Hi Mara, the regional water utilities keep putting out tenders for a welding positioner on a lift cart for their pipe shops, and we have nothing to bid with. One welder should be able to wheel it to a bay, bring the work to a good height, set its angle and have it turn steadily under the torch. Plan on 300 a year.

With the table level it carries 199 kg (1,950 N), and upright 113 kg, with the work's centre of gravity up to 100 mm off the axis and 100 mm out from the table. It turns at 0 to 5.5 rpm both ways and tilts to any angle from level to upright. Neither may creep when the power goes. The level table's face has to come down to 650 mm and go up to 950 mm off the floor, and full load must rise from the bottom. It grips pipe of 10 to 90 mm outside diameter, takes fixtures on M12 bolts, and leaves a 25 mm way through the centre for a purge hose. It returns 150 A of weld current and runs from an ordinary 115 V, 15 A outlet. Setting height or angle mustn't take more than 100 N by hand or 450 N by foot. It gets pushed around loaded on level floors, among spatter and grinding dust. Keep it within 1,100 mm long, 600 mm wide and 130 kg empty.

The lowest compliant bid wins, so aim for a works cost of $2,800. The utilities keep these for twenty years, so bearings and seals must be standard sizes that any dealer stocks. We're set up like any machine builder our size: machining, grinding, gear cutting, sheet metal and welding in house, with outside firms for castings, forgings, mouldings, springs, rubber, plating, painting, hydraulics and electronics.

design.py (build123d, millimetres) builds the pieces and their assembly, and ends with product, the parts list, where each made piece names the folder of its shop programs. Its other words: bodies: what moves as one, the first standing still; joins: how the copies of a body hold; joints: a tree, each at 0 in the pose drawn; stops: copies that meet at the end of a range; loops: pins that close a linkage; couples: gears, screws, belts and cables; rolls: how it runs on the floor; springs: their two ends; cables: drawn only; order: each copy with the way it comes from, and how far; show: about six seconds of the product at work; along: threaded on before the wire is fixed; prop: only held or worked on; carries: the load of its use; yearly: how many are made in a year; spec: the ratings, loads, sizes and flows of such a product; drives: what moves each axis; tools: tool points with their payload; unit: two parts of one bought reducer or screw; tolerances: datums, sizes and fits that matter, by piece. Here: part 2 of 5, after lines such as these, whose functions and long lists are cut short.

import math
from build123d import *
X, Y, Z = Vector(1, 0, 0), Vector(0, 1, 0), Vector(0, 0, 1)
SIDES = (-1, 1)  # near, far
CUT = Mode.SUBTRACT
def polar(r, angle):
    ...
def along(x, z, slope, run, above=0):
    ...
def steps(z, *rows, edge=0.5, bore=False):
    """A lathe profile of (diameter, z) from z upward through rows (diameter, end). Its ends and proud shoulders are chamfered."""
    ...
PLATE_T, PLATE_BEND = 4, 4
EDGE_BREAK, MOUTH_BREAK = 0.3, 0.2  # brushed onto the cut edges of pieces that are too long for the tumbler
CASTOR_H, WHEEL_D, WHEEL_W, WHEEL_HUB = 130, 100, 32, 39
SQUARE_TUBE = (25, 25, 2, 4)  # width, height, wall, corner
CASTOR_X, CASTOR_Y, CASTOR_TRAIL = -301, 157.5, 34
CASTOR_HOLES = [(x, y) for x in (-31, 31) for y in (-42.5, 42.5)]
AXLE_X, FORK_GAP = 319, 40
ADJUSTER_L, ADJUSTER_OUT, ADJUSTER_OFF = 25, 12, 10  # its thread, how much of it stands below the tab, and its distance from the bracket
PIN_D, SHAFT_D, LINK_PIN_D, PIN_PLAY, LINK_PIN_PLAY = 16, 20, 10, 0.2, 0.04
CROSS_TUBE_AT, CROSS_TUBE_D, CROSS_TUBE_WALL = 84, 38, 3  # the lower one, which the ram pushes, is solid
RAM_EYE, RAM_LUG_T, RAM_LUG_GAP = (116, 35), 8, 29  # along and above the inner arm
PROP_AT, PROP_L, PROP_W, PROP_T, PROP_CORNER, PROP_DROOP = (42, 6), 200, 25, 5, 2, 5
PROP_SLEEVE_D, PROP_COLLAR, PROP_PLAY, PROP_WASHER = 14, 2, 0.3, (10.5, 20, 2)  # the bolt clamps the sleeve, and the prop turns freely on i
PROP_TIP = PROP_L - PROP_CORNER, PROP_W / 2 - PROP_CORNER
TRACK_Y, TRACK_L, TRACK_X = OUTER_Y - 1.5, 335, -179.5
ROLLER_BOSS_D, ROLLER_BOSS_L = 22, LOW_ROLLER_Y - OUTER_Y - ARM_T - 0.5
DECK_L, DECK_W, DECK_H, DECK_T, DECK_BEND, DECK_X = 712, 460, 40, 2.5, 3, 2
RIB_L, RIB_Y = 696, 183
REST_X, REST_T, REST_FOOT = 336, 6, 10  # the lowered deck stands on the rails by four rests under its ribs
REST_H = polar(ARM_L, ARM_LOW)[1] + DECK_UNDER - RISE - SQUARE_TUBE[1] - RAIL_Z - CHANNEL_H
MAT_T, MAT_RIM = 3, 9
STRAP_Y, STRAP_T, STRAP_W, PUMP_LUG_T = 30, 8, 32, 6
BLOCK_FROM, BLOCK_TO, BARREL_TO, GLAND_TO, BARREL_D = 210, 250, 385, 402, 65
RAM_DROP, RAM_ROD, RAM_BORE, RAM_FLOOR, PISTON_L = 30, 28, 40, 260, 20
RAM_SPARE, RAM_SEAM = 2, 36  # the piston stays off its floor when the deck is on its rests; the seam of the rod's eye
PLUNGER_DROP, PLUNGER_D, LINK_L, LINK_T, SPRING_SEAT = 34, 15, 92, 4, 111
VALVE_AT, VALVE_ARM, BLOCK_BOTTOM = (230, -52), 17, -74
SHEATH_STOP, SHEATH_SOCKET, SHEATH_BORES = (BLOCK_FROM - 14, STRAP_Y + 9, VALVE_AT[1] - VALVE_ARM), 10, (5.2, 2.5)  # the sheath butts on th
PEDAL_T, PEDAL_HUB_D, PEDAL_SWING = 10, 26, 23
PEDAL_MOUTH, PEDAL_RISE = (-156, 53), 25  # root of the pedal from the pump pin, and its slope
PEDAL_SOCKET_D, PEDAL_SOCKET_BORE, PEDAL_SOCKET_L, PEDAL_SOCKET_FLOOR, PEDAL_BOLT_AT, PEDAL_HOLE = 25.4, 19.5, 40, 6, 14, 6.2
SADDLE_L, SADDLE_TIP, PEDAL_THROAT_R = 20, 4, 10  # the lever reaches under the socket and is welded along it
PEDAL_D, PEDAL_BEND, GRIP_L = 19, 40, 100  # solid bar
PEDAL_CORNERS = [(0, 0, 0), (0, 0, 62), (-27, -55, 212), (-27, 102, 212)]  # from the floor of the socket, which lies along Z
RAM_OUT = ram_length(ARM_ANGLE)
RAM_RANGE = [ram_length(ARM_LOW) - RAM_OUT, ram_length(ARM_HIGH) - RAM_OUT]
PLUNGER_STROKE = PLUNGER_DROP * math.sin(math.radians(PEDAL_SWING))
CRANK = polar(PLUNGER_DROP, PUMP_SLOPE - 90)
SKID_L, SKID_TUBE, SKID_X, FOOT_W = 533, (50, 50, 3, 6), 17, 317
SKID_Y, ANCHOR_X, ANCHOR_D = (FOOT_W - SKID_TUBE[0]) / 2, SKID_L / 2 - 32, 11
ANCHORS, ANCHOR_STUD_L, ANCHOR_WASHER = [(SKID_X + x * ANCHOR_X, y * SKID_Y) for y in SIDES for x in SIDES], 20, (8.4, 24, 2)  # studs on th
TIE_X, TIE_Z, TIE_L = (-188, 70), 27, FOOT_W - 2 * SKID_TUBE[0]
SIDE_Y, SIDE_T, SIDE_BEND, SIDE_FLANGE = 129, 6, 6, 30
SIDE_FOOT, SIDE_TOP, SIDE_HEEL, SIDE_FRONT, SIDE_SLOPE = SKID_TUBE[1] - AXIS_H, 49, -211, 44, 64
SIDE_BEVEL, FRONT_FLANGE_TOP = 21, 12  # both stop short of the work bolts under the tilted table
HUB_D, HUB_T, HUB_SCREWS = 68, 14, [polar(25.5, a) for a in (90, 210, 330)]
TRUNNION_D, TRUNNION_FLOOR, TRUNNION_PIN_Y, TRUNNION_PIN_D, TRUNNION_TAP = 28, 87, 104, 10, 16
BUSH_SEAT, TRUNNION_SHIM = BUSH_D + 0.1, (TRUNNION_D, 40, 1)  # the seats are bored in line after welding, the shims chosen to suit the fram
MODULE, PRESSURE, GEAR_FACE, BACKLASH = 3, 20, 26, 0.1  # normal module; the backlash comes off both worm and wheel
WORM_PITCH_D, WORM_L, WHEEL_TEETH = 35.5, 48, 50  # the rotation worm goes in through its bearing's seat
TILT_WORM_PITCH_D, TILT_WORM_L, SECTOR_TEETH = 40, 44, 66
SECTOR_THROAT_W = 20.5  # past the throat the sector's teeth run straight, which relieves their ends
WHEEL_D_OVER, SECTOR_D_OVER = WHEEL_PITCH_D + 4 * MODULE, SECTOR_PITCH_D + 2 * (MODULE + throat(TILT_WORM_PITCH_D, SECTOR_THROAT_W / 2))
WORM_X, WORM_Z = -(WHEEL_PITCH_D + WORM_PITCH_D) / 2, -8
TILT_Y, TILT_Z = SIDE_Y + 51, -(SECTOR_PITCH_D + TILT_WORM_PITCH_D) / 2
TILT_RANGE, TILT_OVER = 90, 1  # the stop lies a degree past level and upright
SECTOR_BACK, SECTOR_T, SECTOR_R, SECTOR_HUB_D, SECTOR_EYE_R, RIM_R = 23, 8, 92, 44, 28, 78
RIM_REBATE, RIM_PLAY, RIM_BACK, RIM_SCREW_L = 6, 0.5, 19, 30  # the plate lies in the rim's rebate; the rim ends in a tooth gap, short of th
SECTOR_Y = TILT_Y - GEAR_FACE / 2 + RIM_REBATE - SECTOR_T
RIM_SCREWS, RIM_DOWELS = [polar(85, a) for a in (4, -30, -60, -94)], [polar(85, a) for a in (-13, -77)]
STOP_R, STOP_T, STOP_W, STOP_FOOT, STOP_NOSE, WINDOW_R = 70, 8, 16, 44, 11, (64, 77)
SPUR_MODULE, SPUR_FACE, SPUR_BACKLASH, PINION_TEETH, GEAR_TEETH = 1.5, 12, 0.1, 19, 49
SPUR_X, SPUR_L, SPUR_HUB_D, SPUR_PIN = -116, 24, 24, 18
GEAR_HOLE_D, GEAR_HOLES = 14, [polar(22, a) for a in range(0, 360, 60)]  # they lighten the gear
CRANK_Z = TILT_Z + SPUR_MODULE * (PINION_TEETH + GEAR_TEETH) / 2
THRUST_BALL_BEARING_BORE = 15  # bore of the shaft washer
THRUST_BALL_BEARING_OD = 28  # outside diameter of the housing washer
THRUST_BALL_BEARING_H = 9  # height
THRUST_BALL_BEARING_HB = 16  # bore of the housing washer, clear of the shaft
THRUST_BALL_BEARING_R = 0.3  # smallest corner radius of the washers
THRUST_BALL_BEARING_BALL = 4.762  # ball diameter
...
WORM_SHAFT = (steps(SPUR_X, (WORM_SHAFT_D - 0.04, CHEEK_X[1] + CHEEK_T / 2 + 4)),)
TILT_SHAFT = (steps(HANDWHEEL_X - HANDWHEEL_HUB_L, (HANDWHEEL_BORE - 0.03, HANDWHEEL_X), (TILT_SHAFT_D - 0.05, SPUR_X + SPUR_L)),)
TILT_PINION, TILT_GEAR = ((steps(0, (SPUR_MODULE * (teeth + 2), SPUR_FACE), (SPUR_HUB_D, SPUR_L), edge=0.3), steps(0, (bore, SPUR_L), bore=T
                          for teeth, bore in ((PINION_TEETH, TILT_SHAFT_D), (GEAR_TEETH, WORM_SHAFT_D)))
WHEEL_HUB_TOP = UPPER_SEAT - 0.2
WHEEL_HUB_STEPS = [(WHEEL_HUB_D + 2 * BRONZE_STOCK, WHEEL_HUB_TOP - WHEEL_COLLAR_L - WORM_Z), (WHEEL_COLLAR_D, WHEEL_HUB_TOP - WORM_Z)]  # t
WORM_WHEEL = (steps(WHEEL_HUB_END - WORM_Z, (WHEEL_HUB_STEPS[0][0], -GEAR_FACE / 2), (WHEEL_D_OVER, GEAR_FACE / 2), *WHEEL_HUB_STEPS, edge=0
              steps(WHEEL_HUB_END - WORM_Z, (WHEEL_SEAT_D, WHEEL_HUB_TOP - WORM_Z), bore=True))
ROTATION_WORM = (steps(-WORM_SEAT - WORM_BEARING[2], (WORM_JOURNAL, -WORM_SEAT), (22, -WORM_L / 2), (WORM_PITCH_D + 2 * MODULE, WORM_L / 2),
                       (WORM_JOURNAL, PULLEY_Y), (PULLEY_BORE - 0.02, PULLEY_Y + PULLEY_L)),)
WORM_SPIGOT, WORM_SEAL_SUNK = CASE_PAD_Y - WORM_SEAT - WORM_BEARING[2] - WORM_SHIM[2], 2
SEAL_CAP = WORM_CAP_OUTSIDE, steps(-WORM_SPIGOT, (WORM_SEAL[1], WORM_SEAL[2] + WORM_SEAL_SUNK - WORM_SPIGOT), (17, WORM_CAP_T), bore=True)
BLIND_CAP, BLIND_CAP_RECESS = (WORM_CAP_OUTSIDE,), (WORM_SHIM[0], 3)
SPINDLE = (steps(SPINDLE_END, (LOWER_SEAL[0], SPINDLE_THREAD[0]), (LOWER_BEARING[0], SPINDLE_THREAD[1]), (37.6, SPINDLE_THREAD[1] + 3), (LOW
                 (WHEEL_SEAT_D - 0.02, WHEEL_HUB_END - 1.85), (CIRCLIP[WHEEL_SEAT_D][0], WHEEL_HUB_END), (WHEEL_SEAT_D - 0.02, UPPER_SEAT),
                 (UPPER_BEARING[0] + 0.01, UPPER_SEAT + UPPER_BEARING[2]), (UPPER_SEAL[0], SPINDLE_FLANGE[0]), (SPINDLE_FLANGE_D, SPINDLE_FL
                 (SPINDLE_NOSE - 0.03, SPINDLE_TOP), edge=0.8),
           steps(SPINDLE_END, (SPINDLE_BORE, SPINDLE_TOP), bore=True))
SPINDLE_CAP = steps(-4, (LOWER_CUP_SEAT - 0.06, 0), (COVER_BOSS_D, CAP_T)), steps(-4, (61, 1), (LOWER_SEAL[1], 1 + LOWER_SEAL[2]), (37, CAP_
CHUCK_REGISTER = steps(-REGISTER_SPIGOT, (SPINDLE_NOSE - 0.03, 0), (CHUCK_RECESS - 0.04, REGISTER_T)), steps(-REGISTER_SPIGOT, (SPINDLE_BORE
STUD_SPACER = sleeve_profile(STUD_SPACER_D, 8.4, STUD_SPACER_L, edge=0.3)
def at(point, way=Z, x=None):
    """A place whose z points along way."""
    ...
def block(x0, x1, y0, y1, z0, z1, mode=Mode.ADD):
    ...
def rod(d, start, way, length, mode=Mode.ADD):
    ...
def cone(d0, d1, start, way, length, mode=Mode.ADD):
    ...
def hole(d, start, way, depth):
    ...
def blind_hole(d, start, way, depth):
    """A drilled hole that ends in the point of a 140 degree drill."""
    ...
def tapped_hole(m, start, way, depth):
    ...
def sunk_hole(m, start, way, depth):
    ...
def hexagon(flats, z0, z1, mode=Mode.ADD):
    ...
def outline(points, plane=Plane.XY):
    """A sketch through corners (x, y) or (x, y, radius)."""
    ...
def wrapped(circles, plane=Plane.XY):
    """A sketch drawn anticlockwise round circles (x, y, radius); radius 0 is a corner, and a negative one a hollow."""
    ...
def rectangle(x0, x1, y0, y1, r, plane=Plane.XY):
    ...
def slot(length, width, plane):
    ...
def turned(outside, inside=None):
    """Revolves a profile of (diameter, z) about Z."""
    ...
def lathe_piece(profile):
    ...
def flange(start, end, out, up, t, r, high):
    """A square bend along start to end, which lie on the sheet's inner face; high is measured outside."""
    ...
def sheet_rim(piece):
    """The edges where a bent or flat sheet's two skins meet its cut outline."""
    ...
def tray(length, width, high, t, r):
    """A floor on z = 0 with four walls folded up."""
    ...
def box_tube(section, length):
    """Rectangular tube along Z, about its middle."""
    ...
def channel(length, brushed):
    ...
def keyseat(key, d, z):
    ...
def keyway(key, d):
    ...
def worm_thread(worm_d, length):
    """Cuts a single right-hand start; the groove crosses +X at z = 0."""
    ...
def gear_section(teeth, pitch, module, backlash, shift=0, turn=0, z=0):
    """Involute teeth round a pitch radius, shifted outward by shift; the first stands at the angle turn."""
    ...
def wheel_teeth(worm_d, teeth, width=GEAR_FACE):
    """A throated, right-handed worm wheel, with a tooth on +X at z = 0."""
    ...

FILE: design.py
def make_ram_lug():
    """The ram pin is at the origin, the lift bar on -X."""
    reach = math.dist(RAM_EYE, (CROSS_TUBE_AT, 0))
    with BuildPart() as lug:
        extrude(wrapped([(0, 0, 18), (2 - reach, 23, 0), (2 - reach, -23, 0)]), amount=RAM_LUG_T, dir=Z)
        hole(CROSS_TUBE_D, (-reach, 0, 0), Z, RAM_LUG_T)
        Hole(PIN_D / 2)
    return lug.part


def make_service_prop():
    x, y = PROP_TIP
    with BuildPart() as prop:
        extrude(wrapped([(0, 0, PROP_W / 2), (x, -y, PROP_CORNER), (x, y, PROP_CORNER)]), amount=PROP_T, dir=Z)
        Hole((PROP_SLEEVE_D + PROP_PLAY) / 2)
    return prop.part


def make_prop_sleeve():
    return lathe_piece(PROP_SLEEVE)


def make_centre_boss():
    return lathe_piece(CENTRE_BOSS)


def make_centre_shaft():
    return lathe_piece(CENTRE_SHAFT)


def make_pivot_pin():
    return lathe_piece(PIVOT_PIN)


def make_pump_pin():
    return lathe_piece(PUMP_PIN)


def make_ram_pin():
    return lathe_piece(RAM_PIN)


def make_link_pin():
    return lathe_piece(LINK_PIN)


def make_lower_roller_pin():
    return lathe_piece(LOW_ROLLER_PIN)


def make_upper_roller_pin():
    return lathe_piece(TOP_ROLLER_PIN)


def make_roller():
    return lathe_piece(ROLLER)


def make_roller_boss():
    """It lengthens the lower roller pin's seat right up to the roller."""
    with BuildPart() as boss:
        rod(ROLLER_BOSS_D, (0, 0, 0), Z, ROLLER_BOSS_L)
        Hole(PIN_D / 2)
    return boss.part


def make_deck(brushed=True):
    """Drawn upside down, as it is folded."""
    with BuildPart() as deck:
        tray(DECK_L, DECK_W, DECK_H, DECK_T, DECK_BEND)
        if brushed:
            chamfer([edge for edge in sheet_rim(deck.part) if edge.length > DECK_T], EDGE_BREAK)
    return deck.part


def make_deck_track(brushed=True):
    return channel(TRACK_L, brushed)


def make_deck_rib():
    return box_tube(SQUARE_TUBE, RIB_L)


def make_deck_rest():
    """It hangs from a rib's underside, from that rib's inner face outward."""
    with BuildPart() as rest:
        extrude(outline([(0, 0), (0, -REST_H, 1), (REST_FOOT, -REST_H, 1), (SQUARE_TUBE[0], -8, 5), (SQUARE_TUBE[0], 0)]), amount=REST_T, dir=Z)
    return rest.part


def make_mat():
    with BuildPart() as mat:
        with BuildSketch():
            RectangleRounded(DECK_L - 2 * MAT_RIM, DECK_W - 2 * MAT_RIM, 4)
            with Locations(*[(x - DECK_X, y) for x, y in ANCHORS]):
                Circle(12 / 2, mode=CUT)
        extrude(amount=MAT_T)
    return mat.part


def make_pedal_lever():
    (x, y), under = along(*PEDAL_MOUTH, -PEDAL_RISE, PEDAL_SOCKET_FLOOR), -PEDAL_SOCKET_D / 2
    seat = [(*along(x, y, -PEDAL_RISE, *p), 0) for p in ((0, 12), (0, under), (-SADDLE_L, under), (-SADDLE_L, under - SADDLE_TIP))]
    with BuildPart() as lever:
        extrude(wrapped([(0, 0, 22), (x + 17, y + 4, -PEDAL_THROAT_R), *seat, (x + 8, y - 24, 10), (*CRANK, 11)]), amount=PEDAL_T, dir=Z)
        hole(PEDAL_HUB_D + 0.2, (0, 0, 0), Z, PEDAL_T)
        hole(LINK_PIN_D, (*CRANK, 0), Z, PEDAL_T)
    return lever.part


def make_pedal_hub():
    return lathe_piece(PEDAL_HUB)


def make_pedal_socket():
    with BuildPart() as socket:
        turned(*PEDAL_SOCKET)
        hole(PEDAL_SOCKET_BORE, (0, 0, 0), Z, PEDAL_SOCKET_L)
        hole(PEDAL_HOLE, (0, -PEDAL_SOCKET_D, PEDAL_BOLT_AT), Y, 2 * PEDAL_SOCKET_D)
    return socket.part


def make_pedal():
    with BuildPart() as pedal:
        with BuildLine():
            FilletPolyline(*PEDAL_CORNERS, radius=PEDAL_BEND)
        with BuildSketch():
            Circle(PEDAL_D / 2)
        sweep()
        hole(PEDAL_HOLE, (0, -PEDAL_D, PEDAL_BOLT_AT), Y, 2 * PEDAL_D)
    return pedal.part


def make_pump_link():
    with BuildPart() as link:
        with BuildSketch():
            SlotCenterToCenter(LINK_L, 22)
        extrude(amount=LINK_T)
        with GridLocations(LINK_L, 0, 2, 1):
            Hole(LINK_PIN_D / 2)
    return link.part


# ================================================================ positioner frame
def make_skid():
    half, high = SKID_L / 2, SKID_TUBE[1]
    with BuildPart() as skid:
        add(box_tube(SKID_TUBE, SKID_L))
        extrude(outline([(-high / 2, -half), (high / 2, high - half), (high / 2, half - high), (-high / 2, half)], Plane.YZ), amount=high, both=True, mode=Mode.INTERSECT)
        mouths = [face for face in skid.faces() if face.inner_wires()]
        fillet([edge for mouth in mouths for edge in mouth.edges()], MOUTH_BREAK)
        for s in SIDES:
            hole(ANCHOR_D, (0, -high / 2, s * ANCHOR_X), Y, SKID_TUBE[2])
    return skid.part


def make_tie():
    return box_tube(SQUARE_TUBE, TIE_L)


def side_plate(way):
    """The web stands on XY about the tilt axis; its flanges point outward, along way."""
    slope, top = Vector(*polar(1, SIDE_SLOPE)), SIDE_HEEL + (SIDE_TOP - SIDE_FOOT) / math.tan(math.radians(SIDE_SLOPE))
    heel = Vector(SIDE_HEEL, SIDE_FOOT, way * SIDE_T)
    extrude(outline([(SIDE_HEEL, SIDE_FOOT), (SIDE_FRONT, SIDE_FOOT), (SIDE_FRONT, SIDE_TOP - SIDE_BEVEL - 3), (SIDE_FRONT - SIDE_BEVEL, SIDE_TOP, 3), (top, SIDE_TOP, 5)]), amount=SIDE_T, dir=Z * way)
    flange(heel, heel + slope * 264, Z.cross(slope), Z * way, SIDE_T, SIDE_BEND, SIDE_FLANGE)
    flange((SIDE_FRONT, SIDE_FOOT, way * SIDE_T), (SIDE_FRONT, FRONT_FLANGE_TOP, way * SIDE_T), X, Z * way, SIDE_T, SIDE_BEND, SIDE_FLANGE)
    hole(BUSH_SEAT, (0, 0, 0), Z * way, SIDE_T)
    for x, y in HUB_SCREWS:
        hole(6, (x, y, 0), Z * way, SIDE_T)


def make_near_side_plate():
    with BuildPart() as plate:
        side_plate(1)
        for x, y in BOX_MOUNTS:
            hole(6, (BOX_X + x, BOX_Z + y, 0), Z, SIDE_T)
    return plate.part


def make_far_side_plate():
    with BuildPart() as plate:
        side_plate(-1)
        for x, y in BRACKET_SCREWS + BRACKET_PINS:
            hole(6, (x, y, 0), -Z, SIDE_T)
    return plate.part


def make_tilt_stop():
    """A rib on the worm bracket."""
    high = SECTOR_Y + SECTOR_T - 0.5 - BRACKET_Y
    half = [(STOP_FOOT / 2, 0), (STOP_W / 2, high - STOP_NOSE, 3), (STOP_W / 2, high, 1)]
    with BuildPart() as stop:
        extrude(outline(half + [(-p[0], *p[1:]) for p in half[::-1]]), amount=STOP_T, dir=Z)
    return stop.part


def make_worm_bracket():
    """About the tilt axis."""
    (back, front, low, top), (notch_x, notch_z) = BRACKET_EDGES, GEAR_NOTCH
    with BuildPart() as bracket:
        extrude(outline([(back, top, 4), (back, notch_z, 3), (notch_x, notch_z, 8), (notch_x, low, 8), (front, low, 6), (front, top, 6)]), amount=BRACKET_T, dir=Z)
        for d, places in ((BRACKET_HOLE, BRACKET_SCREWS), (DOWEL_D, BRACKET_PINS)):
            with Locations(*places):
                Hole(d / 2)
    return bracket.part


def bush_seat(d, start, way, length):
    hole(d, start, way, length)
    for mouth, inward in ((Vector(start), way), (Vector(start) + way * length, -way)):
        cone(d + 1, d, mouth, inward, 0.5, CUT)


def make_worm_cheek():
    """The worm shaft lies along X, the worm on +X."""
    with BuildPart() as cheek:
        block(-CHEEK_T / 2, CHEEK_T / 2, -CHEEK_W / 2, CHEEK_W / 2, BRACKET_Y - TILT_Y, BRACKET_OUT)
        hole(THRUST_BEARING[1] + SEAT_PLAY, (CHEEK_T / 2, 0, 0), -X, SEAT_SINK)
        bush_seat(WORM_BUSH_D, (-CHEEK_T / 2, 0, 0), X, CHEEK_T - SEAT_SINK)
        tapped_hole(5, (0, 0, BRACKET_OUT), -Z, 12)
    return cheek.part


def make_worm_bush():
    return lathe_piece(WORM_BUSH)


def make_crank_post():
    foot = BRACKET_Y - TILT_Y
    with BuildPart() as post:
        extrude(outline([(foot, -33), (10, -21, 15), (BRACKET_OUT, -8), (BRACKET_OUT, 8), (10, 21, 15), (-14, 21, 15), (foot, 9)]), amount=CRANK_POST_T, dir=Z)
        Hole(CRANK_BOSS_D / 2 + 0.15)
        tapped_hole(5, (BRACKET_OUT, 0, CRANK_POST_T / 2), -X, 12)
    return post.part


def make_crank_boss():
    length = CRANK_BOSS[1] - CRANK_BOSS[0]
    with BuildPart() as boss:
        rod(CRANK_BOSS_D, (0, 0, 0), Z, length)
        bush_seat(TILT_BUSH_D, (0, 0, 0), Z, length)
    return boss.part

def make_tilt_guard(brushed=True):
    """A tray over worm and gears, about its middle. The sector swings out through its front."""
    (back, front, low, top), t = TILT_GUARD, TILT_GUARD_T
    x, y = (back + front) / 2, (low + top) / 2
    with BuildPart() as guard:
        tray(front - back, top - low, TILT_GUARD_DEPTH, t, t)
        block(front - x - 2 * t, front - x, TILT_GUARD_MOUTH - y, top - y - t, 0, TILT_GUARD_DEPTH, CUT)
        block(front - x - 3 * t, front - x, TILT_GUARD_MOUTH - y - t, TILT_GUARD_MOUTH - y + t, 0, 3 * t, CUT)  # the bend's relief
        notch = Plane((back - x, CRANK_Z - y, BRACKET_OUT + t + 20), x_dir=Z, z_dir=X)
        extrude(slot(40 + CRANK_BOSS_D + 3, CRANK_BOSS_D + 3, notch), amount=t, dir=X, mode=CUT)
        if brushed:
            chamfer([edge for edge in sheet_rim(guard.part) if edge.length > 1.5 * t], EDGE_BREAK)
        for screw_x, screw_y in TILT_GUARD_SCREWS:
            hole(6, (screw_x - x, screw_y - y, 0), Z, t)
    return guard.part


def make_trunnion_hub():
    with BuildPart() as hub:
        turned(*TRUNNION_HUB)
        for x, y in HUB_SCREWS:
            sunk_hole(6, (x, y, HUB_T), -Z, HUB_T)
    return hub.part


def make_trunnion_bush():
    return lathe_piece(TRUNNION_BUSH)


def trunnion(profile, pin_way):
    turned(*profile)
    hole(TRUNNION_PIN_D, Z * TRUNNION_PIN_Y - pin_way * TRUNNION_D, pin_way, 2 * TRUNNION_D)
    tapped_hole(10, (0, 0, profile[0][-1][1]), -Z, TRUNNION_TAP)


def make_near_trunnion():
    with BuildPart() as pin:
        trunnion(NEAR_TRUNNION, X)
    return pin.part


def make_far_trunnion():
    with BuildPart() as pin:
        trunnion(FAR_TRUNNION, X)
        keyseat(KEY_8, TRUNNION_D, SECTOR_KEY_Y)
    return pin.part


def make_end_washer():
    return lathe_piece(END_WASHER)


def sector_outline(r):
    """A quarter from -Y to +X, and SECTOR_BACK more past each."""
    return outline([(-SECTOR_BACK, SECTOR_BACK, SECTOR_BACK), (-SECTOR_BACK, -r), (r, -r), (r, SECTOR_BACK)])


def make_sector_plate():
    """The ends of its window meet the tilt stop."""
    far, first, last = 2 * SECTOR_R, TILT_OVER, -TILT_RANGE - TILT_OVER
    with BuildSketch() as window:
        Circle(WINDOW_R[1])
        Circle(WINDOW_R[0], mode=CUT)
        Polygon(along(0, 0, last, 0, -STOP_W / 2), along(0, 0, last, far, -STOP_W / 2), along(0, 0, first, far, STOP_W / 2), along(0, 0, first, 0, STOP_W / 2), align=None, mode=Mode.INTERSECT)
        fillet(window.vertices(), 1.5)
    with BuildPart() as plate:
        with BuildSketch():
            Circle(SECTOR_R)
            add(sector_outline(far), mode=Mode.INTERSECT)
            Circle(SECTOR_EYE_R)
            add(window.sketch, mode=CUT)
            Circle(SECTOR_HUB_D / 2 + 0.1, mode=CUT)
            with Locations(*RIM_SCREWS, *RIM_DOWELS):
                Circle(6 / 2, mode=CUT)
        extrude(amount=SECTOR_T)
    return plate.part


def make_sector_hub():
    with BuildPart() as hub:
        turned(*SECTOR_HUB)
        keyway(KEY_8, TRUNNION_D)
    return hub.part


def make_tilt_sector():
    with BuildPart() as sector:
        wheel_teeth(TILT_WORM_PITCH_D, SECTOR_TEETH, SECTOR_THROAT_W)
        block(-RIM_BACK, SECTOR_D_OVER, -SECTOR_D_OVER, SECTOR_BACK, -GEAR_FACE, GEAR_FACE, Mode.INTERSECT)
        add(lathe_piece((SECTOR_RIM[1],)), mode=CUT)
        for d, places in ((CLEAR[6], RIM_SCREWS), (DOWEL_D, RIM_DOWELS)):
            with Locations(*places):
                Hole(d / 2)
    return sector.part


def cross_hole(z):
    hole(CROSS_PIN_D, (0, -20, z), Y, 40)


def make_tilt_worm():
    with BuildPart() as worm:
        turned(*TILT_WORM)
        worm_thread(TILT_WORM_PITCH_D, TILT_WORM_L)
        cross_hole(TILT_WORM_PIN)
    return worm.part


def make_worm_shaft():
    with BuildPart() as shaft:
        turned(*WORM_SHAFT)
        for z in (TILT_WORM_PIN, SPUR_X + SPUR_PIN):
            cross_hole(z)
    return shaft.part


def make_tilt_shaft():
    with BuildPart() as shaft:
        turned(*TILT_SHAFT)
        for z in (SPUR_X + SPUR_PIN, HANDWHEEL_X - HANDWHEEL_PIN):
            cross_hole(z)
    return shaft.part


def spur_gear(teeth, profile):
    extrude(gear_section(teeth, SPUR_MODULE * teeth / 2, SPUR_MODULE, SPUR_BACKLASH), amount=SPUR_FACE, dir=Z)
    turned(steps(0, (SPUR_HUB_D, SPUR_L), edge=0.3))
    add(lathe_piece((profile[1],)), mode=CUT)
    cross_hole(SPUR_PIN)


def make_tilt_pinion():
    with BuildPart() as pinion:
        spur_gear(PINION_TEETH, TILT_PINION)
    return pinion.part


def make_tilt_gear():
    with BuildPart() as gear:
        spur_gear(GEAR_TEETH, TILT_GEAR)
        with Locations(*GEAR_HOLES):
            Hole(GEAR_HOLE_D / 2)
    return gear.part


# ================================================================ tilting head
def drafted(sketch, high, way=Z):
    return Solid.extrude_taper(sketch.face() if sketch.face().normal_at().dot(way) > 0 else -sketch.face(), way * high, DRAFT)


def gear_case_core():
    low, ceiling, wall = CASE_BOTTOM - STOCK, CASE_TOP - CASE_WALL, CASE_WALL
    floor = Plane.XY.offset(low)
    with BuildPart() as room:
        add(drafted(rectangle(CASE_BACK + wall, CASE_FRONT - wall, wall - CASE_Y, CASE_Y - wall, 4, floor), ceiling - low))
        posts = [(x - 20 if x < 0 else x - 11, x + 11 if x < 0 else x + 20, *sorted((y * 1.3, y * (0.64 if x * y > 0 else 0.85)))) for x, y in COVER_SCREWS]  # the long ones take the dowels too
        posts += [(WORM_X - 27, WORM_X + 27, *sorted((s * 66, s * 100))) for s in SIDES]  # round the worm's bearings
        for post in [*posts, (CASE_BACK - 10, CASE_BACK + 20, -27, 27)]:  # the last lies behind the brush holder
            add(drafted(rectangle(*post, 6, Plane.XY.offset(ceiling)), ceiling - low, -Z), mode=CUT)
        fillet(room.faces().sort_by(Axis.Z)[-1].edges(), 2.5)
        seat, top, roof = UPPER_SEAT + STOCK, CASE_BOSS_TOP + STOCK, CASE_BOSS_TOP - BOSS_ROOF
        revolve(outline([(0, ceiling), (CORED_THROAT / 2, ceiling), (CORED_THROAT / 2, seat), (CORED_SEAT / 2, seat, 3), (CORED_SEAT / 2, top), (0, top)], Plane.XZ), Axis.Z)
        revolve(outline([(46, ceiling), (56, ceiling), (55, roof, 3.5), (47, roof, 3.5)], Plane.XZ), Axis.Z)  # keeps the boss's walls even
    return room.part


def gear_case_pattern():
    """The outside as cast, parted at its open bottom, with stock on the faces that are machined."""
    low, ceiling = CASE_BOTTOM - STOCK, CASE_TOP - CASE_WALL
    floor, high = Plane.XY.offset(low), CASE_TOP - low
    with BuildPart() as case:
        add(drafted(rectangle(CASE_BACK, CASE_FRONT, -CASE_Y, CASE_Y, CASE_CORNER, floor), high))
        fillet(case.edges().group_by(Axis.Z)[-1], 5)
        r = CASE_BOSS_D / 2
        revolve(outline([(0, ceiling), (r + 9, ceiling), (r + 9, CASE_TOP), (r + 0.7, CASE_TOP, 7), (r, CASE_BOSS_TOP + STOCK), (0, CASE_BOSS_TOP + STOCK)], Plane.XZ), Axis.Z)
        pad = CASE_PAD_Y + STOCK + 1
        add(drafted(rectangle(WORM_X - 30, WORM_X + 30, -pad, pad, 3, floor), high + 0.5))
        add(drafted(rectangle(BRUSH_PAD_X - STOCK - 1, CASE_BACK + 12, -27, 27, 3, floor), high - 4))
        with BuildPart(mode=Mode.PRIVATE) as bosses:
            b, y = TRUNNION_BOSS_D / 2, TRUNNION_BOSS_Y + STOCK
            extrude(wrapped([(0, 0, b), (-b - 1, low, 0), (b + 1, low, 0)], Plane.XZ), amount=y + 2, both=True)
            extrude(outline([(-y - 1.4, low), (y + 1.4, low), (y, b + 1), (-y, b + 1)], Plane.YZ), amount=2 * b, both=True, mode=Mode.INTERSECT)
        add(bosses.part)
    return case.part


def worm_cap_place(side):
    return at((WORM_X, side * CASE_PAD_Y, WORM_Z), Y * side, Z)


def make_gear_case():
    with BuildPart() as case:
        add(gear_case_pattern())
        add(gear_case_core(), mode=CUT)
        block(-200, 200, -200, 200, CASE_BOTTOM - 10, CASE_BOTTOM, CUT)
        block(-200, 200, -200, 200, CASE_BOSS_TOP, CASE_BOSS_TOP + 10, CUT)
        block(BRUSH_PAD_X - 10, BRUSH_PAD_X, -40, 40, -50, 50, CUT)
        for d, z in ((UPPER_THROAT, 0), (UPPER_CUP_SEAT, UPPER_SEAT), (UPPER_SEAL[1], CASE_BOSS_TOP - UPPER_SEAL[2])):
            hole(d, (0, 0, z), Z, 60)
        cone(UPPER_SEAL[1] + 1.6, UPPER_SEAL[1], (0, 0, CASE_BOSS_TOP), -Z, 0.8, CUT)
        hole(WHEEL_ROOM_D, (0, 0, CASE_BOTTOM), Z, WHEEL_ROOM_TOP - CASE_BOTTOM)
        for s in SIDES:
            block(WORM_X - 40, WORM_X + 40, s * CASE_PAD_Y, s * 100, -50, 50, CUT)
            block(-40, 40, s * TRUNNION_BOSS_Y, s * 140, -50, 50, CUT)
            for d, mouth, depth in ((TRUNNION_D, (0, s * TRUNNION_BOSS_Y, 0), TRUNNION_BOSS_Y - TRUNNION_FLOOR), (WORM_BEARING[1], (WORM_X, s * CASE_PAD_Y, WORM_Z), 30)):
                hole(d, mouth, Y * -s, depth)
                cone(d + 1.2, d, mouth, Y * -s, 0.6, CUT)
            hole(TRUNNION_PIN_D, (0, s * TRUNNION_PIN_Y, CASE_BOTTOM), Z, 70)
            for x, y in WORM_CAP_SCREWS:
                tapped_hole(4, (worm_cap_place(s) * Pos(x, y)).position, Y * -s, 10)
        for x, y in COVER_SCREWS:
            tapped_hole(8, (x, y, CASE_BOTTOM), Z, COVER_TAP)
        for x, y in COVER_DOWELS:
            blind_hole(DOWEL_D, (x, y, CASE_BOTTOM), Z, DOWEL_DEPTH)
        for y, z in HOLDER_SCREWS:
            tapped_hole(6, (BRUSH_PAD_X, y, z), X, 12)
        for m, (x, y) in ((6, GREASE_PLUG), (8, VENT_SCREW)):
            hole(m, (x, y, CASE_TOP + 1), -Z, CASE_WALL + 2)
        hole(PLUG_SEAT_D, (*GREASE_PLUG, PLUG_SEAT), Z, 3)
    return case.part


def case_cover_casting():
    """The raw casting, parted at its top face; screws and motor bracket bear on raised pads."""
    top, skin, end, r = CASE_BOTTOM + STOCK, COVER_UNDER + COVER_PAD, COVER_BOSS_END - STOCK, COVER_BOSS_D / 2
    with BuildPart() as cover:
        add(drafted(rectangle(CASE_BACK + 2, CASE_FRONT + COVER_LIP, -CASE_Y, CASE_Y, CASE_CORNER, Plane.XY.offset(top)), top - skin, -Z))
        revolve(outline([(0, skin + 1), (r + 6, skin + 1), (r + 6, skin), (r + 0.7, skin, 4), (r, end), (0, end)], Plane.XZ), Axis.Z)
        add(drafted(rectangle(*MOTOR_PAD, 5, Plane.XY.offset(skin)), COVER_PAD + STOCK, -Z))
        for x, y in COVER_SCREWS:
            cone(COVER_PAD_D + 1, COVER_PAD_D, (x, y, skin), -Z, COVER_PAD + STOCK)
        cone(LOWER_THROAT - 6, LOWER_THROAT + 1, (0, 0, top), -Z, top - end, CUT)
    return cover.part


def make_case_cover():
    with BuildPart() as cover:
        add(case_cover_casting())
        block(-200, 200, -200, 200, CASE_BOTTOM, 0, CUT)
        block(-200, 200, -200, 200, -100, COVER_BOSS_END, CUT)
        block(*MOTOR_PAD, COVER_UNDER, COVER_UNDER - 5, CUT)
        for x, y in COVER_SCREWS:
            hole(COVER_PAD_D + 3, (x, y, COVER_UNDER), -Z, 5)
        Hole(LOWER_THROAT / 2)
        hole(LOWER_CUP_SEAT, (0, 0, COVER_UNDER), -Z, 40)
        cone(LOWER_CUP_SEAT + 1.6, LOWER_CUP_SEAT, (0, 0, COVER_BOSS_END), Z, 0.8, CUT)
        for d, places in ((CLEAR[8], COVER_SCREWS), (DOWEL_D, COVER_DOWELS), (6, MOTOR_FOOT_SCREWS)):
            for x, y in places:
                hole(d, (x, y, COVER_UNDER), Z, COVER_T)
        for x, y in CAP_SCREWS:
            tapped_hole(4, (x, y, COVER_BOSS_END), Z, 10)
    return cover.part


def make_spindle():
    with BuildPart() as spindle:
        turned(*SPINDLE)
        keyseat(KEY_12, WHEEL_SEAT_D, WHEEL_KEY_Z)
        for x, y in TABLE_SCREWS:
            hole(8, (x, y, SPINDLE_FLANGE[0]), Z, 20)
    return spindle.part


def make_spindle_cap():
    with BuildPart() as cap:
        turned(*SPINDLE_CAP)
        for x, y in CAP_SCREWS:
            hole(CLEAR[4], (x, y, 0), Z, CAP_T)
    return cap.part


def worm_wheel_casting():
    """Parted at the middle of its web, with stock on the rim, the bore and the hub's ends."""
    slope, face, web = math.tan(math.radians(BRONZE_DRAFT)), GEAR_FACE / 2 + BRONZE_STOCK, WEB_T / 2
    ends = WHEEL_HUB_END - WORM_Z - BRONZE_STOCK, WHEEL_HUB_TOP - WORM_Z + BRONZE_STOCK
    bore, hub = WHEEL_SEAT_D / 2 - BRONZE_STOCK - slope * ends[1], WHEEL_HUB_D / 2 + slope * (ends[1] - web)
    rim, tip = WEB_D / 2, WHEEL_D_OVER / 2 + BRONZE_STOCK
    with BuildPart() as casting:
        low, high = ([(bore + slope * abs(end), end), (hub - slope * (abs(end) - web), end), (hub, s * web, WEB_CORNER), (rim, s * web, WEB_CORNER), (rim + slope * (face - web), s * face), (tip, s * face)]
                     for s, end in zip(SIDES, ends))
        revolve(outline([(bore, 0), *low, (tip + slope * face, 0), *high[::-1]], Plane.XZ), Axis.Z)
        for x, y in WEB_HOLES:
            for s in SIDES:
                cone(WEB_HOLE_D, WEB_HOLE_D + 2 * slope * WEB_T, (x, y, 0), Z * s, WEB_T, CUT)
    return casting.part


def make_worm_wheel():
    with BuildPart() as wheel:
        wheel_teeth(WORM_PITCH_D, WHEEL_TEETH)
        Cylinder(WHEEL_D_OVER / 2, 2 * GEAR_FACE, mode=Mode.INTERSECT)
        turned(steps(WHEEL_HUB_END - WORM_Z, *WHEEL_HUB_STEPS, edge=0.3))
        add(worm_wheel_casting(), mode=Mode.INTERSECT)
        add(lathe_piece((WORM_WHEEL[1],)), mode=CUT)
        keyway(KEY_12, WHEEL_SEAT_D)
    return wheel.part


def make_rotation_worm():
    with BuildPart() as worm:
        turned(*ROTATION_WORM)
        worm_thread(WORM_PITCH_D, WORM_L)
        keyseat(KEY_4, PULLEY_BORE, PULLEY_KEY_Y)
    return worm.part


def worm_cap(profile):
    turned(*profile)
    for x, y in WORM_CAP_SCREWS:
        sunk_hole(4, (x, y, WORM_CAP_T), -Z, WORM_CAP_T)


def make_seal_cap():
    with BuildPart() as cap:
        worm_cap(SEAL_CAP)
    return cap.part


def make_blind_cap():
    with BuildPart() as cap:
        worm_cap(BLIND_CAP)
        hole(BLIND_CAP_RECESS[0], (0, 0, -WORM_SPIGOT), Z, BLIND_CAP_RECESS[1])
        with BuildSketch():
            RegularPolygon(BLIND_CAP_FLAT, 3, major_radius=False)
        extrude(amount=WORM_CAP_D, both=True, mode=Mode.INTERSECT)
    return cap.part


def make_motor_bracket():
    """In the head's coordinates. The slots tension the belt."""
    half, wide, under = 36, GUARD_SCREW + 8, COVER_UNDER - PLATE_T
    knee, face = under - PLATE_BEND, Plane.XZ.offset(-MOTOR_Y)
    with BuildPart() as bracket:
        side = [(half, knee), (half, knee - 4, 2), (wide, MOTOR_Z + 20, 6), (wide, MOTOR_Z - 46, 6)]
        extrude(outline([(WORM_X + p[0], *p[1:]) for p in side] + [(WORM_X - p[0], *p[1:]) for p in side[::-1]], face), amount=PLATE_T, dir=Y)
        flange((WORM_X - half, MOTOR_Y, knee), (WORM_X + half, MOTOR_Y, knee), Z, -Y, PLATE_T, PLATE_BEND, 54)
        hole(34, (WORM_X, MOTOR_Y, MOTOR_Z), Y, PLATE_T)
        for x, z in MOTOR_HOLES:
            extrude(slot(8.5, CLEAR[5], Plane((WORM_X + x, MOTOR_Y, MOTOR_Z + z), x_dir=Z, z_dir=Y)), amount=PLATE_T, dir=Y, mode=CUT)
        for x, y in MOTOR_FOOT_SCREWS:
            hole(CLEAR[6], (x, y, under), Z, PLATE_T)
        for s in SIDES:
            hole(4, (WORM_X + s * GUARD_SCREW, MOTOR_Y, MOTOR_Z), Y, PLATE_T)
    return bracket.part


def make_belt_guard():
    """A tray with two ears."""
    length, ear, t, r = GUARD_TOP - GUARD_BOTTOM, MOTOR_Z - (GUARD_TOP + GUARD_BOTTOM) / 2, SHEET_T, SHEET_BEND
    with BuildPart() as guard:
        tray(length, GUARD_W, GUARD_DEPTH - t - r, t, r)
        for s in SIDES:
            flange((ear - 12, s * GUARD_W / 2, GUARD_DEPTH - t - r), (ear + 12, s * GUARD_W / 2, GUARD_DEPTH - t - r), Z, Y * s, t, r, 17)
            hole(CLEAR[4], (ear, s * GUARD_SCREW, GUARD_DEPTH), -Z, t)
    return guard.part


def table_slots():
    with BuildSketch() as slots:
        with PolarLocations((SLOT_FROM + SLOT_TO) / 2, len(THIRDS)):
            RectangleRounded(SLOT_TO - SLOT_FROM, SLOT_W, SLOT_CORNER)
    return slots.sketch


def table_recesses():
    with BuildSketch() as recesses:
        with PolarLocations((RECESS_FROM + RECESS_TO) / 2, len(THIRDS)):
            SlotCenterToCenter(RECESS_TO - RECESS_FROM, RECESS_W)
    return recesses.sketch


def make_table():
    """Its face is at z = 0."""
    with BuildPart() as table:
        turned(steps(-TABLE_T, (TABLE_D, 0), edge=0.8), steps(-TABLE_T, (SPINDLE_NOSE, 0), edge=0.8, bore=True))  # the bore centres it on the spindle's nose
        extrude(table_slots(), amount=-TABLE_T, mode=CUT)
        extrude(Pos(0, 0, -TABLE_T) * table_recesses(), amount=RECESS_DEPTH, mode=CUT)
        sides = table.faces().sort_by(SortBy.AREA)[-2:]
        chamfer([edge for side in sides for mouth in side.inner_wires() if len(mouth.edges()) > 1 for edge in mouth.edges()], SLOT_BREAK)
        for d in TABLE_RINGS:
            revolve(outline([(d / 2, -RING_DEPTH), (d / 2 + 2 * RING_DEPTH, RING_DEPTH), (d / 2 - 2 * RING_DEPTH, RING_DEPTH)], Plane.XZ), Axis.Z, mode=CUT)
        for x, y in TABLE_SCREWS:
            sunk_hole(8, (x, y, 0), -Z, TABLE_T)
    return table.part


def make_chuck_register():
    return lathe_piece(CHUCK_REGISTER)


def make_brush_holder():
    """In the head's coordinates."""
    back = BRUSH_PAD_X - HOLDER_T
    with BuildPart() as holder:
        block(back, BRUSH_PAD_X, -HOLDER_W / 2, HOLDER_W / 2, HOLDER_BOTTOM, HOLDER_TOP)
        extrude(slot(BRUSH_W + POCKET_W, POCKET_W, Plane((BRUSH_X, 0, POCKET_FLOOR), x_dir=Y, z_dir=Z)), amount=HOLDER_TOP, dir=Z, mode=CUT)
        extrude(slot(BRUSH_WEAR + STUD_SLOT_W, STUD_SLOT_W, Plane((back, 0, BRUSH_STUD_Z + BRUSH_WEAR / 2), x_dir=Z, z_dir=X)), amount=BRUSH_X - back, dir=X, mode=CUT)
        hole(SPRING_BORE, (BRUSH_X, 0, SPRING_FLOOR), Z, POCKET_FLOOR - SPRING_FLOOR)
        hole(8, (BRUSH_X, 0, HOLDER_BOTTOM), Z, SPRING_FLOOR - HOLDER_BOTTOM)
        tapped_hole(8, (RETURN_STUD[0], -HOLDER_W / 2, RETURN_STUD[1]), Y, RETURN_TAP)
        for y, z in HOLDER_SCREWS:
            hole(CLEAR[6], (back, y, z), X, HOLDER_T)
            hole(HOLDER_SINK_D, (back, y, z), X, HOLDER_SINK)
    return holder.part


def carrier_outline():
    return slot(BRUSH_W + BRUSH_T, BRUSH_T, Plane((0, 0, 0), x_dir=Y, z_dir=Z))


def make_brush_carrier():
    """The brush is screwed on top of it."""
    with BuildPart() as carrier:
        extrude(carrier_outline(), amount=CARRIER_H, dir=Z)
        hole(8, (-BRUSH_T / 2, 0, CARRIER_H / 2), X, BRUSH_T)
        for x, y in BRUSH_SCREWS:
            sunk_hole(4, (x, y, 0), Z, CARRIER_H)
    return carrier.part


def make_terminal_spacer():
    return lathe_piece(STUD_SPACER)


def make_brush_spring():
    with BuildPart() as spring:
        rod(BRUSH_SPRING_D, (0, 0, 0), Z, BRUSH_SPRING_L)
        Hole(BRUSH_SPRING_D / 2 - BRUSH_WIRE)
    return spring.part

# ================================================================ control box
def make_control_box():
    """Closed against dust: its corners and the panel's edge are bedded in sealant, which is not drawn."""
    with BuildPart() as box:
        tray(BOX_W, BOX_H, BOX_DEPTH, SHEET_T, SHEET_BEND)
        for d, places in ((CLEAR[6], BOX_MOUNTS), (CLEAR[3], [(x, y + BOARD_Y) for x, y in BOARD_HOLES] + [(x, y + SUPPLY_Y) for x, y in SUPPLY_HOLES]),
                          (CLEAR[4], EARTH_SCREWS)):
            for x, y in places:
                hole(d, (x, y, 0), Z, SHEET_T)
        hole(20.3, (-BOX_W / 2, *CONDUIT_AT), X, SHEET_T)
    return box.part


def make_corner_post():
    with BuildPart() as post:
        block(-POST_W / 2, POST_W / 2, -POST_W / 2, POST_W / 2, -POST_L, 0)
        Hole(4 / 2)
    return post.part


def dial_ticks():
    """Each tick's angle and its inner and outer radius."""
    return [(90 + DIAL_SWEEP / 2 - DIAL_SWEEP * k / (DIAL_TICKS - 1), DIAL_R[0], DIAL_R[1 if k % 5 else 2]) for k in range(DIAL_TICKS)]


def panel_border():
    """The ends of the four lines that run from screw to screw."""
    w, h, short = BOX_W / 2 - PANEL_BORDER, BOX_H / 2 - PANEL_BORDER, 6
    return [((s * w, short - h), (s * w, h - short)) for s in SIDES] + [((short - w, s * h), (w - short, s * h)) for s in SIDES]


def make_panel():
    with BuildPart() as panel:
        with BuildSketch():
            RectangleRounded(BOX_W, BOX_H, 2)
            for d, places in ((CLEAR[4], PANEL_SCREWS), (16.2, [LAMP_AT, GLAND_AT]), (8.3, [DIAL_AT]), (12.2, [FUSE_AT, *TOGGLES]), (18.2, [FOOT_SOCKET_AT]), (CLEAR[3], SOCKET_SCREWS)):
                with Locations(*places):
                    Circle(d / 2, mode=CUT)
        extrude(amount=SHEET_T)
        with BuildSketch(Plane((*DIAL_AT, SHEET_T))):
            for angle, inner, outer in dial_ticks():
                with Locations(polar((inner + outer) / 2, angle)):
                    Rectangle(outer - inner, 0.3, rotation=angle)
        extrude(amount=-0.3, mode=CUT)
        for (x0, y0), (x1, y1) in panel_border():
            block(x0 - 0.15, x1 + 0.15, y0 - 0.15, y1 + 0.15, SHEET_T - 0.3, SHEET_T, CUT)
    return panel.part


def make_speed_board():
    with BuildPart() as board:
        with BuildSketch():
            with Locations((0, sum(BOARD_EDGES) / 2)):
                Rectangle(BOARD_W, BOARD_EDGES[1] - BOARD_EDGES[0])
            with Locations(*BOARD_HOLES):
                Circle(3.2 / 2, mode=CUT)
        extrude(amount=BOARD_T)
    return board.part


# ================================================================ standard parts
def make_hex_bolt(m, length):
    flats, head, _ = HEXAGON[m]
    with BuildPart() as bolt:
        hexagon(flats, 0, head)
        cone(flats + 2 * head, flats, (0, 0, 0), Z, head, Mode.INTERSECT)
        turned([(m - 1.2, -length), (m, 0.6 - length), (m, 0)])
    return bolt.part


def make_cap_screw(m, length):
    d, key = CAP_HEAD[m]
    with BuildPart() as screw:
        turned([(m - 1.2, -length), (m, 0.6 - length), (m, 0), (d, 0), (d, 0.9 * m), (0.89 * d, m)])
        hexagon(key, 0.45 * m, m, CUT)
    return screw.part


def make_sunk_screw(m, length):
    with BuildPart() as screw:
        turned([(m - 1, -length), (m, 0.5 - length), (m, (m - SUNK * m) / 2), (SUNK * m, 0)])
        hexagon(round(0.64 * m * 2) / 2, -0.44 * m, 0, CUT)
    return screw.part


def make_button_screw(m, length):
    d, head = {3: (5.7, 1.65), 4: (7.6, 2.2), 5: (9.5, 2.75), 6: (10.5, 3.3)}[m]
    with BuildPart() as screw:
        with BuildSketch(Plane.XZ):
            with BuildLine():
                Polyline((0.2 * d, head), (0, head), (0, -length), (m / 2 - 0.4, -length), (m / 2, 0.4 - length), (m / 2, 0), (d / 2, 0), (d / 2, 0.15 * head))
                RadiusArc((d / 2, 0.15 * head), (0.2 * d, head), -0.6 * d)
            make_face()
        revolve(axis=Axis.Z)
        hexagon(round(0.64 * m * 2) / 2, 0.4 * head, head, CUT)
    return screw.part


def make_set_screw(m, length):
    with BuildPart() as screw:
        turned([(m - 1.2, -length), (m, 0.6 - length), (m, 0)])
        hexagon(m / 2, -min(m, length / 2), 0, CUT)
    return screw.part


def make_nut(m, flats=None, high=None, locking=False):
    flats, high = flats or HEXAGON[m][0], high or HEXAGON[m][2]
    with BuildPart() as nut:
        hexagon(flats, 0, high)
        cone(flats + 2 * high, flats, (0, 0, 0), Z, high, Mode.INTERSECT)
        if locking:
            cone(0.94 * flats, 0.8 * flats, (0, 0, high), Z, 0.3 * m)
        Hole(m / 2)
    return nut.part


def make_ring(bore, d, high):
    with BuildPart() as ring:
        rod(d, (0, 0, 0), Z, high)
        Hole(bore / 2)
    return ring.part


def make_circlip(d):
    groove, t = CIRCLIP[d]
    band, lug, gap = 0.9 + 0.08 * d, 2.4 + 0.09 * d, 0.2 * d
    with BuildPart() as ring:
        with BuildSketch():
            with Locations((0, 0.2 * band)):
                Circle(groove / 2 + 0.8 * band)
            Rectangle(gap + 2 * lug, groove / 2 + lug - 0.6, align=(Align.CENTER, Align.MAX))
            Circle(groove / 2, mode=CUT)
            Rectangle(gap, d, align=(Align.CENTER, Align.MAX), mode=CUT)
            with Locations(*[(s * (gap + lug) / 2, 0.8 - (groove + lug) / 2) for s in SIDES]):
                Circle(0.2 * lug, mode=CUT)
        extrude(amount=t)
    return ring.part


def make_spring_pin(d, length):
    with BuildPart() as pin:
        turned([(0.8 * d, -length), (d, 0.2 * d - length), (d, -0.2 * d), (0.8 * d, 0)], [(0.6 * d, -length), (0.6 * d, 0)])
        block(-0.06 * d, 0.06 * d, -d, 0, -length, 0, CUT)
    return pin.part


def make_dowel(length):
    return lathe_piece((steps(0, (DOWEL_D, length), edge=0.6),))


def make_rivet():
    with BuildPart() as rivet:
        rod(5, (0, 0, 0), -Z, 7)
        with BuildPart(mode=Mode.PRIVATE) as head:
            with Locations((0, 0, -1.7)):
                Sphere(4.7)
            split(bisect_by=Plane.XY)
        add([head.part, head.part.moved(at((0, 0, -7), -Z))])
    return rivet.part


def make_weld_stud(m, length):
    return lathe_piece(([(m, 0), (m, length - 0.4), (m - 0.8, length)],))


def make_cable_adjuster():
    with BuildPart() as adjuster:
        hexagon(8, 0, 10)
        rod(6, (0, 0, 0), -Z, ADJUSTER_L)
        Hole(SHEATH_BORES[1] / 2)
        hole(SHEATH_BORES[0], (0, 0, 10), -Z, 8)
    return adjuster.part


def make_key(key):
    width, high, length, _ = key
    with BuildPart() as piece:
        extrude(slot(length, width, Plane((0, 0, 0), x_dir=Z, z_dir=X)), amount=high, dir=X)
    return piece.part


def make_standoff(m, flats, length, stud=0):
    with BuildPart() as post:
        hexagon(flats, 0, length)
        if stud:
            rod(m, (0, 0, 0), -Z, stud)
        hole(m, (0, 0, length), -Z, 12 if stud else length)
    return post.part


def taper_track(size):
    """The outer ring's raceway at its back and at its front."""
    bore, d = size[:2]
    return bore + 0.63 * (d - bore), bore + 0.88 * (d - bore)


def make_taper_cup(size):
    (_, d, _, width), (small, large) = size, taper_track(size)
    return lathe_piece(([(d - 1.2, 0), (d, 0.6), (d, width)], [(small, 0), (large, width)]))


def make_taper_cone(size):
    """The inner ring with its rollers, drawn as their envelope."""
    (bore, d, total, width), (small, large) = size, taper_track(size)
    nose, back, rib = bore + 0.23 * (d - bore), bore + 0.4 * (d - bore), (total + width) / 2
    return lathe_piece(([(nose, 0), (nose, 2), (small - 0.08 + (large - small) * 2 / width, 2), (large - 0.08, width), (large - 0.08, rib), (back, rib), (back, total)],
                        [(bore, 0), (bore, total - 0.6), (bore + 1.2, total)]))


def thrust_ball_bearing_helper(bore, outside):
    with BuildPart() as washer:
        Cylinder(outside / 2, (THRUST_BALL_BEARING_H - 0.55 * THRUST_BALL_BEARING_BALL) / 2, align=(Align.CENTER, Align.CENTER, Align.MIN))
        Cylinder(bore / 2, THRUST_BALL_BEARING_H, mode=Mode.SUBTRACT)
        fillet(washer.edges().filter_by(GeomType.CIRCLE).group_by(Axis.Z)[0], THRUST_BALL_BEARING_R)
        with Locations((0, 0, THRUST_BALL_BEARING_H / 2 + 0.02 * THRUST_BALL_BEARING_BALL - 0.02)):
            Torus((THRUST_BALL_BEARING_BORE + THRUST_BALL_BEARING_OD) / 4, 0.52 * THRUST_BALL_BEARING_BALL, mode=Mode.SUBTRACT)  # the groove that the balls run in
    return washer.part


def make_thrust_ball_bearing_housing_washer():
    return thrust_ball_bearing_helper(THRUST_BALL_BEARING_HB, THRUST_BALL_BEARING_OD)


def make_thrust_ball_bearing_balls():
    with BuildPart() as balls:
        Cylinder((THRUST_BALL_BEARING_BORE + THRUST_BALL_BEARING_OD) / 4 + 0.58 * THRUST_BALL_BEARING_BALL, 0.35 * THRUST_BALL_BEARING_BALL)  # the cage
        Cylinder((THRUST_BALL_BEARING_BORE + THRUST_BALL_BEARING_OD) / 4 - 0.58 * THRUST_BALL_BEARING_BALL, THRUST_BALL_BEARING_H, mode=Mode.SUBTRACT)
        with PolarLocations((THRUST_BALL_BEARING_BORE + THRUST_BALL_BEARING_OD) / 4, THRUST_BALL_BEARING_N):
            Sphere(THRUST_BALL_BEARING_BALL / 2)
    return Pos(0, 0, THRUST_BALL_BEARING_H / 2) * balls.part


def make_thrust_ball_bearing_shaft_washer():
    return Location((0, 0, THRUST_BALL_BEARING_H), (180, 0, 0)) * thrust_ball_bearing_helper(THRUST_BALL_BEARING_BORE, THRUST_BALL_BEARING_OD - 0.2)


def make_seal(size):
    bore, d, width = size
    return lathe_piece((steps(0, (d, width)), [(d - 3, 0), (d - 3, width - 2), (bore + 4, width - 2), (bore + 4, 1), (bore, 1.5), (bore, 2.5), (bore + 1.5, width)]))


def make_lock_nut():
    with BuildPart() as nut:
        turned([(50, 0), (52, 3), (58, 3), (58, LOCK_NUT_T - 2), (50, LOCK_NUT_T)], [(LOWER_BEARING[0], 0), (LOWER_BEARING[0], LOCK_NUT_T)])
        with PolarLocations(29, 4):
            Box(5, 6, 3 * LOCK_NUT_T, mode=CUT)
    return nut.part


def make_shaft_bush():
    length = TILT_BUSH_L - TILT_BUSH_FLANGE
    return lathe_piece((steps(-TILT_BUSH_FLANGE, (TILT_BUSH_D + 4, 0), (TILT_BUSH_D, length), edge=0.3), [(TILT_SHAFT_D, -TILT_BUSH_FLANGE), (TILT_SHAFT_D, length)]))


# ================================================================ bought units of the cart
CASTOR_AXLE = (-CASTOR_TRAIL, 0, WHEEL_D / 2 - CASTOR_H)
CASTOR_LEG = FORK_GAP / 2 + 3
BRAKE_STOP, BRAKE_SWING = (-6, 20), 30


def make_wheel():
    r, w = WHEEL_D / 2, WHEEL_W / 2
    half = [(7.6, WHEEL_HUB / 2), (14, WHEEL_HUB / 2), (16, 8), (33, 8), (35, w - 1), (39, w - 1), (39, w), (r, w, 7)]
    with BuildPart() as wheel:
        revolve(outline(half + [(p[0], -p[1], *p[2:]) for p in half[::-1]], Plane.XZ), Axis.Z)
    return wheel.part


def make_castor_plate_unit():
    with BuildPart() as plate:
        extrude(rectangle(-42, 42, -53.5, 53.5, 9), amount=4, dir=-Z)
        with Locations(*CASTOR_HOLES):
            Hole(CLEAR[8] / 2)
        rod(62, (0, 0, -4), -Z, 6)
        rod(20, (0, 0, -10), -Z, 12)
        rod(30, (0, 0, -20.1), -Z, 3)
    return plate.part


def make_castor_fork():
    x, _, z = CASTOR_AXLE
    with BuildPart() as fork:
        rod(66, (0, 0, -10.05), -Z, 9.95)
        block(-48, 14, -CASTOR_LEG, CASTOR_LEG, -20, -17)
        for s in SIDES:
            extrude(wrapped([(x, z, 13), (20, -24, 0), (20, -17, 0), (-48, -17, 0), (-56, -36, 0)], Plane.XZ.offset(-s * FORK_GAP / 2)), amount=3, dir=Y * s)
        hole(20.1, (0, 0, 0), -Z, 20)
        rod(15, (x, -FORK_GAP / 2, z), Y, FORK_GAP)
        rod(10, (x, -CASTOR_LEG - 4, z), Y, 2 * CASTOR_LEG + 4)
        for y, way in ((CASTOR_LEG, Y), (-CASTOR_LEG - 3.2, -Y)):
            add(make_hex_bolt(8, 1).moved(at((x, y, z), way)))
        rod(6, (x + BRAKE_STOP[0], -CASTOR_LEG, z + BRAKE_STOP[1]), -Y, 5)
    return fork.part


def make_castor_brake():
    """A rocker on the axle, with a tread at each end. The parts by which it holds wheel and swivel are not drawn."""
    with BuildPart() as pedal:
        extrude(outline([(-33, 6, 2), (-14, -6, 6), (6, -14, 10), (20, -34, 12), (36, -42, 2), (41, -30, 2), (29, -23, 6), (11, 11, 12), (-10, 14, 8), (-29, 21, 2)]), amount=3, dir=Z)
        for a, b in (((-32, 8), (-29, 19)), ((36, -40), (40, -31))):
            extrude(wrapped([(*a, 1.5), (*b, 1.5)]), amount=14, dir=Z)
        Hole(10.1 / 2)
    return pedal.part


def make_pump_body():
    """X runs along the unit from the pump pin."""
    ram, plunger, (valve_x, valve_z) = -RAM_DROP, -PLUNGER_DROP, VALVE_AT
    bore_end = RAM_FLOOR + RAM_SPARE + PISTON_L + RAM_RANGE[1] - RAM_RANGE[0]
    with BuildPart() as body:
        extrude(rectangle(BLOCK_FROM, BLOCK_TO, BLOCK_BOTTOM, 12, 4, Plane.XZ), amount=STRAP_Y, both=True)
        for s in SIDES:
            extrude(wrapped([(0, 0, STRAP_W / 2), (BLOCK_TO - 12, -STRAP_W / 2, 0), (BLOCK_TO - 12, STRAP_W / 2, 0)], Plane.XZ.offset(-s * STRAP_Y)), amount=STRAP_T, dir=Y * s)
            extrude(slot(STRAP_W - 6, 9, Plane((BLOCK_TO - 12, s * STRAP_Y, -2), x_dir=Z, z_dir=Y * s)), amount=5, taper=30)  # weld bead
        hole(PIN_D, (0, -50, 0), Y, 100)
        add(lathe_piece(([(BARREL_D + 2, BLOCK_TO), (BARREL_D + 2, BLOCK_TO + 4), (BARREL_D, BLOCK_TO + 6), (BARREL_D, BARREL_TO - 9), (BARREL_D - 2, BARREL_TO - 8), (BARREL_D + 1, BARREL_TO - 7), (BARREL_D + 1, BARREL_TO - 2), (BARREL_D - 6, BARREL_TO)],)).moved(at((0, 0, ram), X)))
        add(make_nut(RAM_ROD, 46, 12).moved(at((BARREL_TO, 0, ram), X)))
        rod(38, (BARREL_TO, 0, ram), X, GLAND_TO - BARREL_TO)
        rod(27, (165, 0, plunger), X, BLOCK_FROM - 165)
        plug = Vector(0, -1, 2).normalized()
        rod(11, (325, 0, ram), plug, BARREL_D / 2 + 3)  # fill plug
        hole(6, Vector(325, 0, ram) + plug * (BARREL_D / 2 + 1), plug, 2)
        cone(27, 25, (valve_x, -STRAP_Y, valve_z), -Y, 5)  # cap of the relief valve
        add(make_hex_bolt(10, 1).moved(at((valve_x, -STRAP_Y - 5, valve_z), -Y)))
        x, y, z = SHEATH_STOP
        block(x, BLOCK_FROM + 4, STRAP_Y - 4, STRAP_Y, z - 5, z + 7)
        block(x, x + 3, STRAP_Y, y + 7, z - 5, z + 7)
        rod(9, SHEATH_STOP, -X, SHEATH_SOCKET)
        hole(SHEATH_BORES[0], SHEATH_STOP, -X, SHEATH_SOCKET)
        hole(SHEATH_BORES[1], SHEATH_STOP, X, 3)
        hole(10.1, (valve_x, STRAP_Y, valve_z), -Y, 10)
        hole(14, (valve_x, STRAP_Y - 10, valve_z), -Y, 3)
        hole(RAM_BORE, (RAM_FLOOR, 0, ram), X, bore_end - RAM_FLOOR)
        hole(RAM_ROD + 0.1, (bore_end, 0, ram), X, GLAND_TO - bore_end)
        hole(PLUNGER_D + 0.06, (165, 0, plunger), X, 27)
        hole(PLUNGER_D + 4.1, (192, 0, plunger), X, 8 + PLUNGER_STROKE)
    return body.part


def make_ram():
    """Its eye is at the origin."""
    tail = RAM_FLOOR + RAM_SPARE - RAM_RANGE[0] - RAM_OUT
    with BuildPart() as ram:
        add(lathe_piece((steps(tail, (RAM_BORE - 0.1, tail + PISTON_L), (RAM_ROD, -RAM_SEAM - 1), (RAM_ROD - 1, -RAM_SEAM), (RAM_ROD, 18)),)).moved(at((0, 0, 0), X)))
        hole(PIN_D, (0, -RAM_ROD, 0), Y, 2 * RAM_ROD)
    return ram.part


def make_plunger():
    with BuildPart() as plunger:
        add(lathe_piece(([(36, SPRING_SEAT - 3), (36, SPRING_SEAT), (PLUNGER_D, SPRING_SEAT), (PLUNGER_D, 192), (PLUNGER_D + 4, 192), (PLUNGER_D + 4, 200)],)).moved(at((0, 0, 0), X)))
        extrude(wrapped([(LINK_L, 0, 9), (SPRING_SEAT - 2, -9, 0), (SPRING_SEAT - 2, 9, 0)], Plane.XZ), amount=PEDAL_T / 2, both=True)
        hole(LINK_PIN_D, (LINK_L, -10, 0), Y, 20)
    return plunger.part


def make_plunger_spring():
    """Free length 132; it lifts the pedal."""
    length, wire, r, coils = BLOCK_FROM - SPRING_SEAT, 4, 16, 10
    with BuildPart() as spring:
        path = Edge.make_helix((length - wire) / coils, length - wire, r, center=(0, 0, wire / 2))
        add(Solid.sweep(Face(Wire.make_circle(wire / 2, Plane(path @ 0, z_dir=path % 0))), Wire([path]), is_frenet=True))
    return spring.part
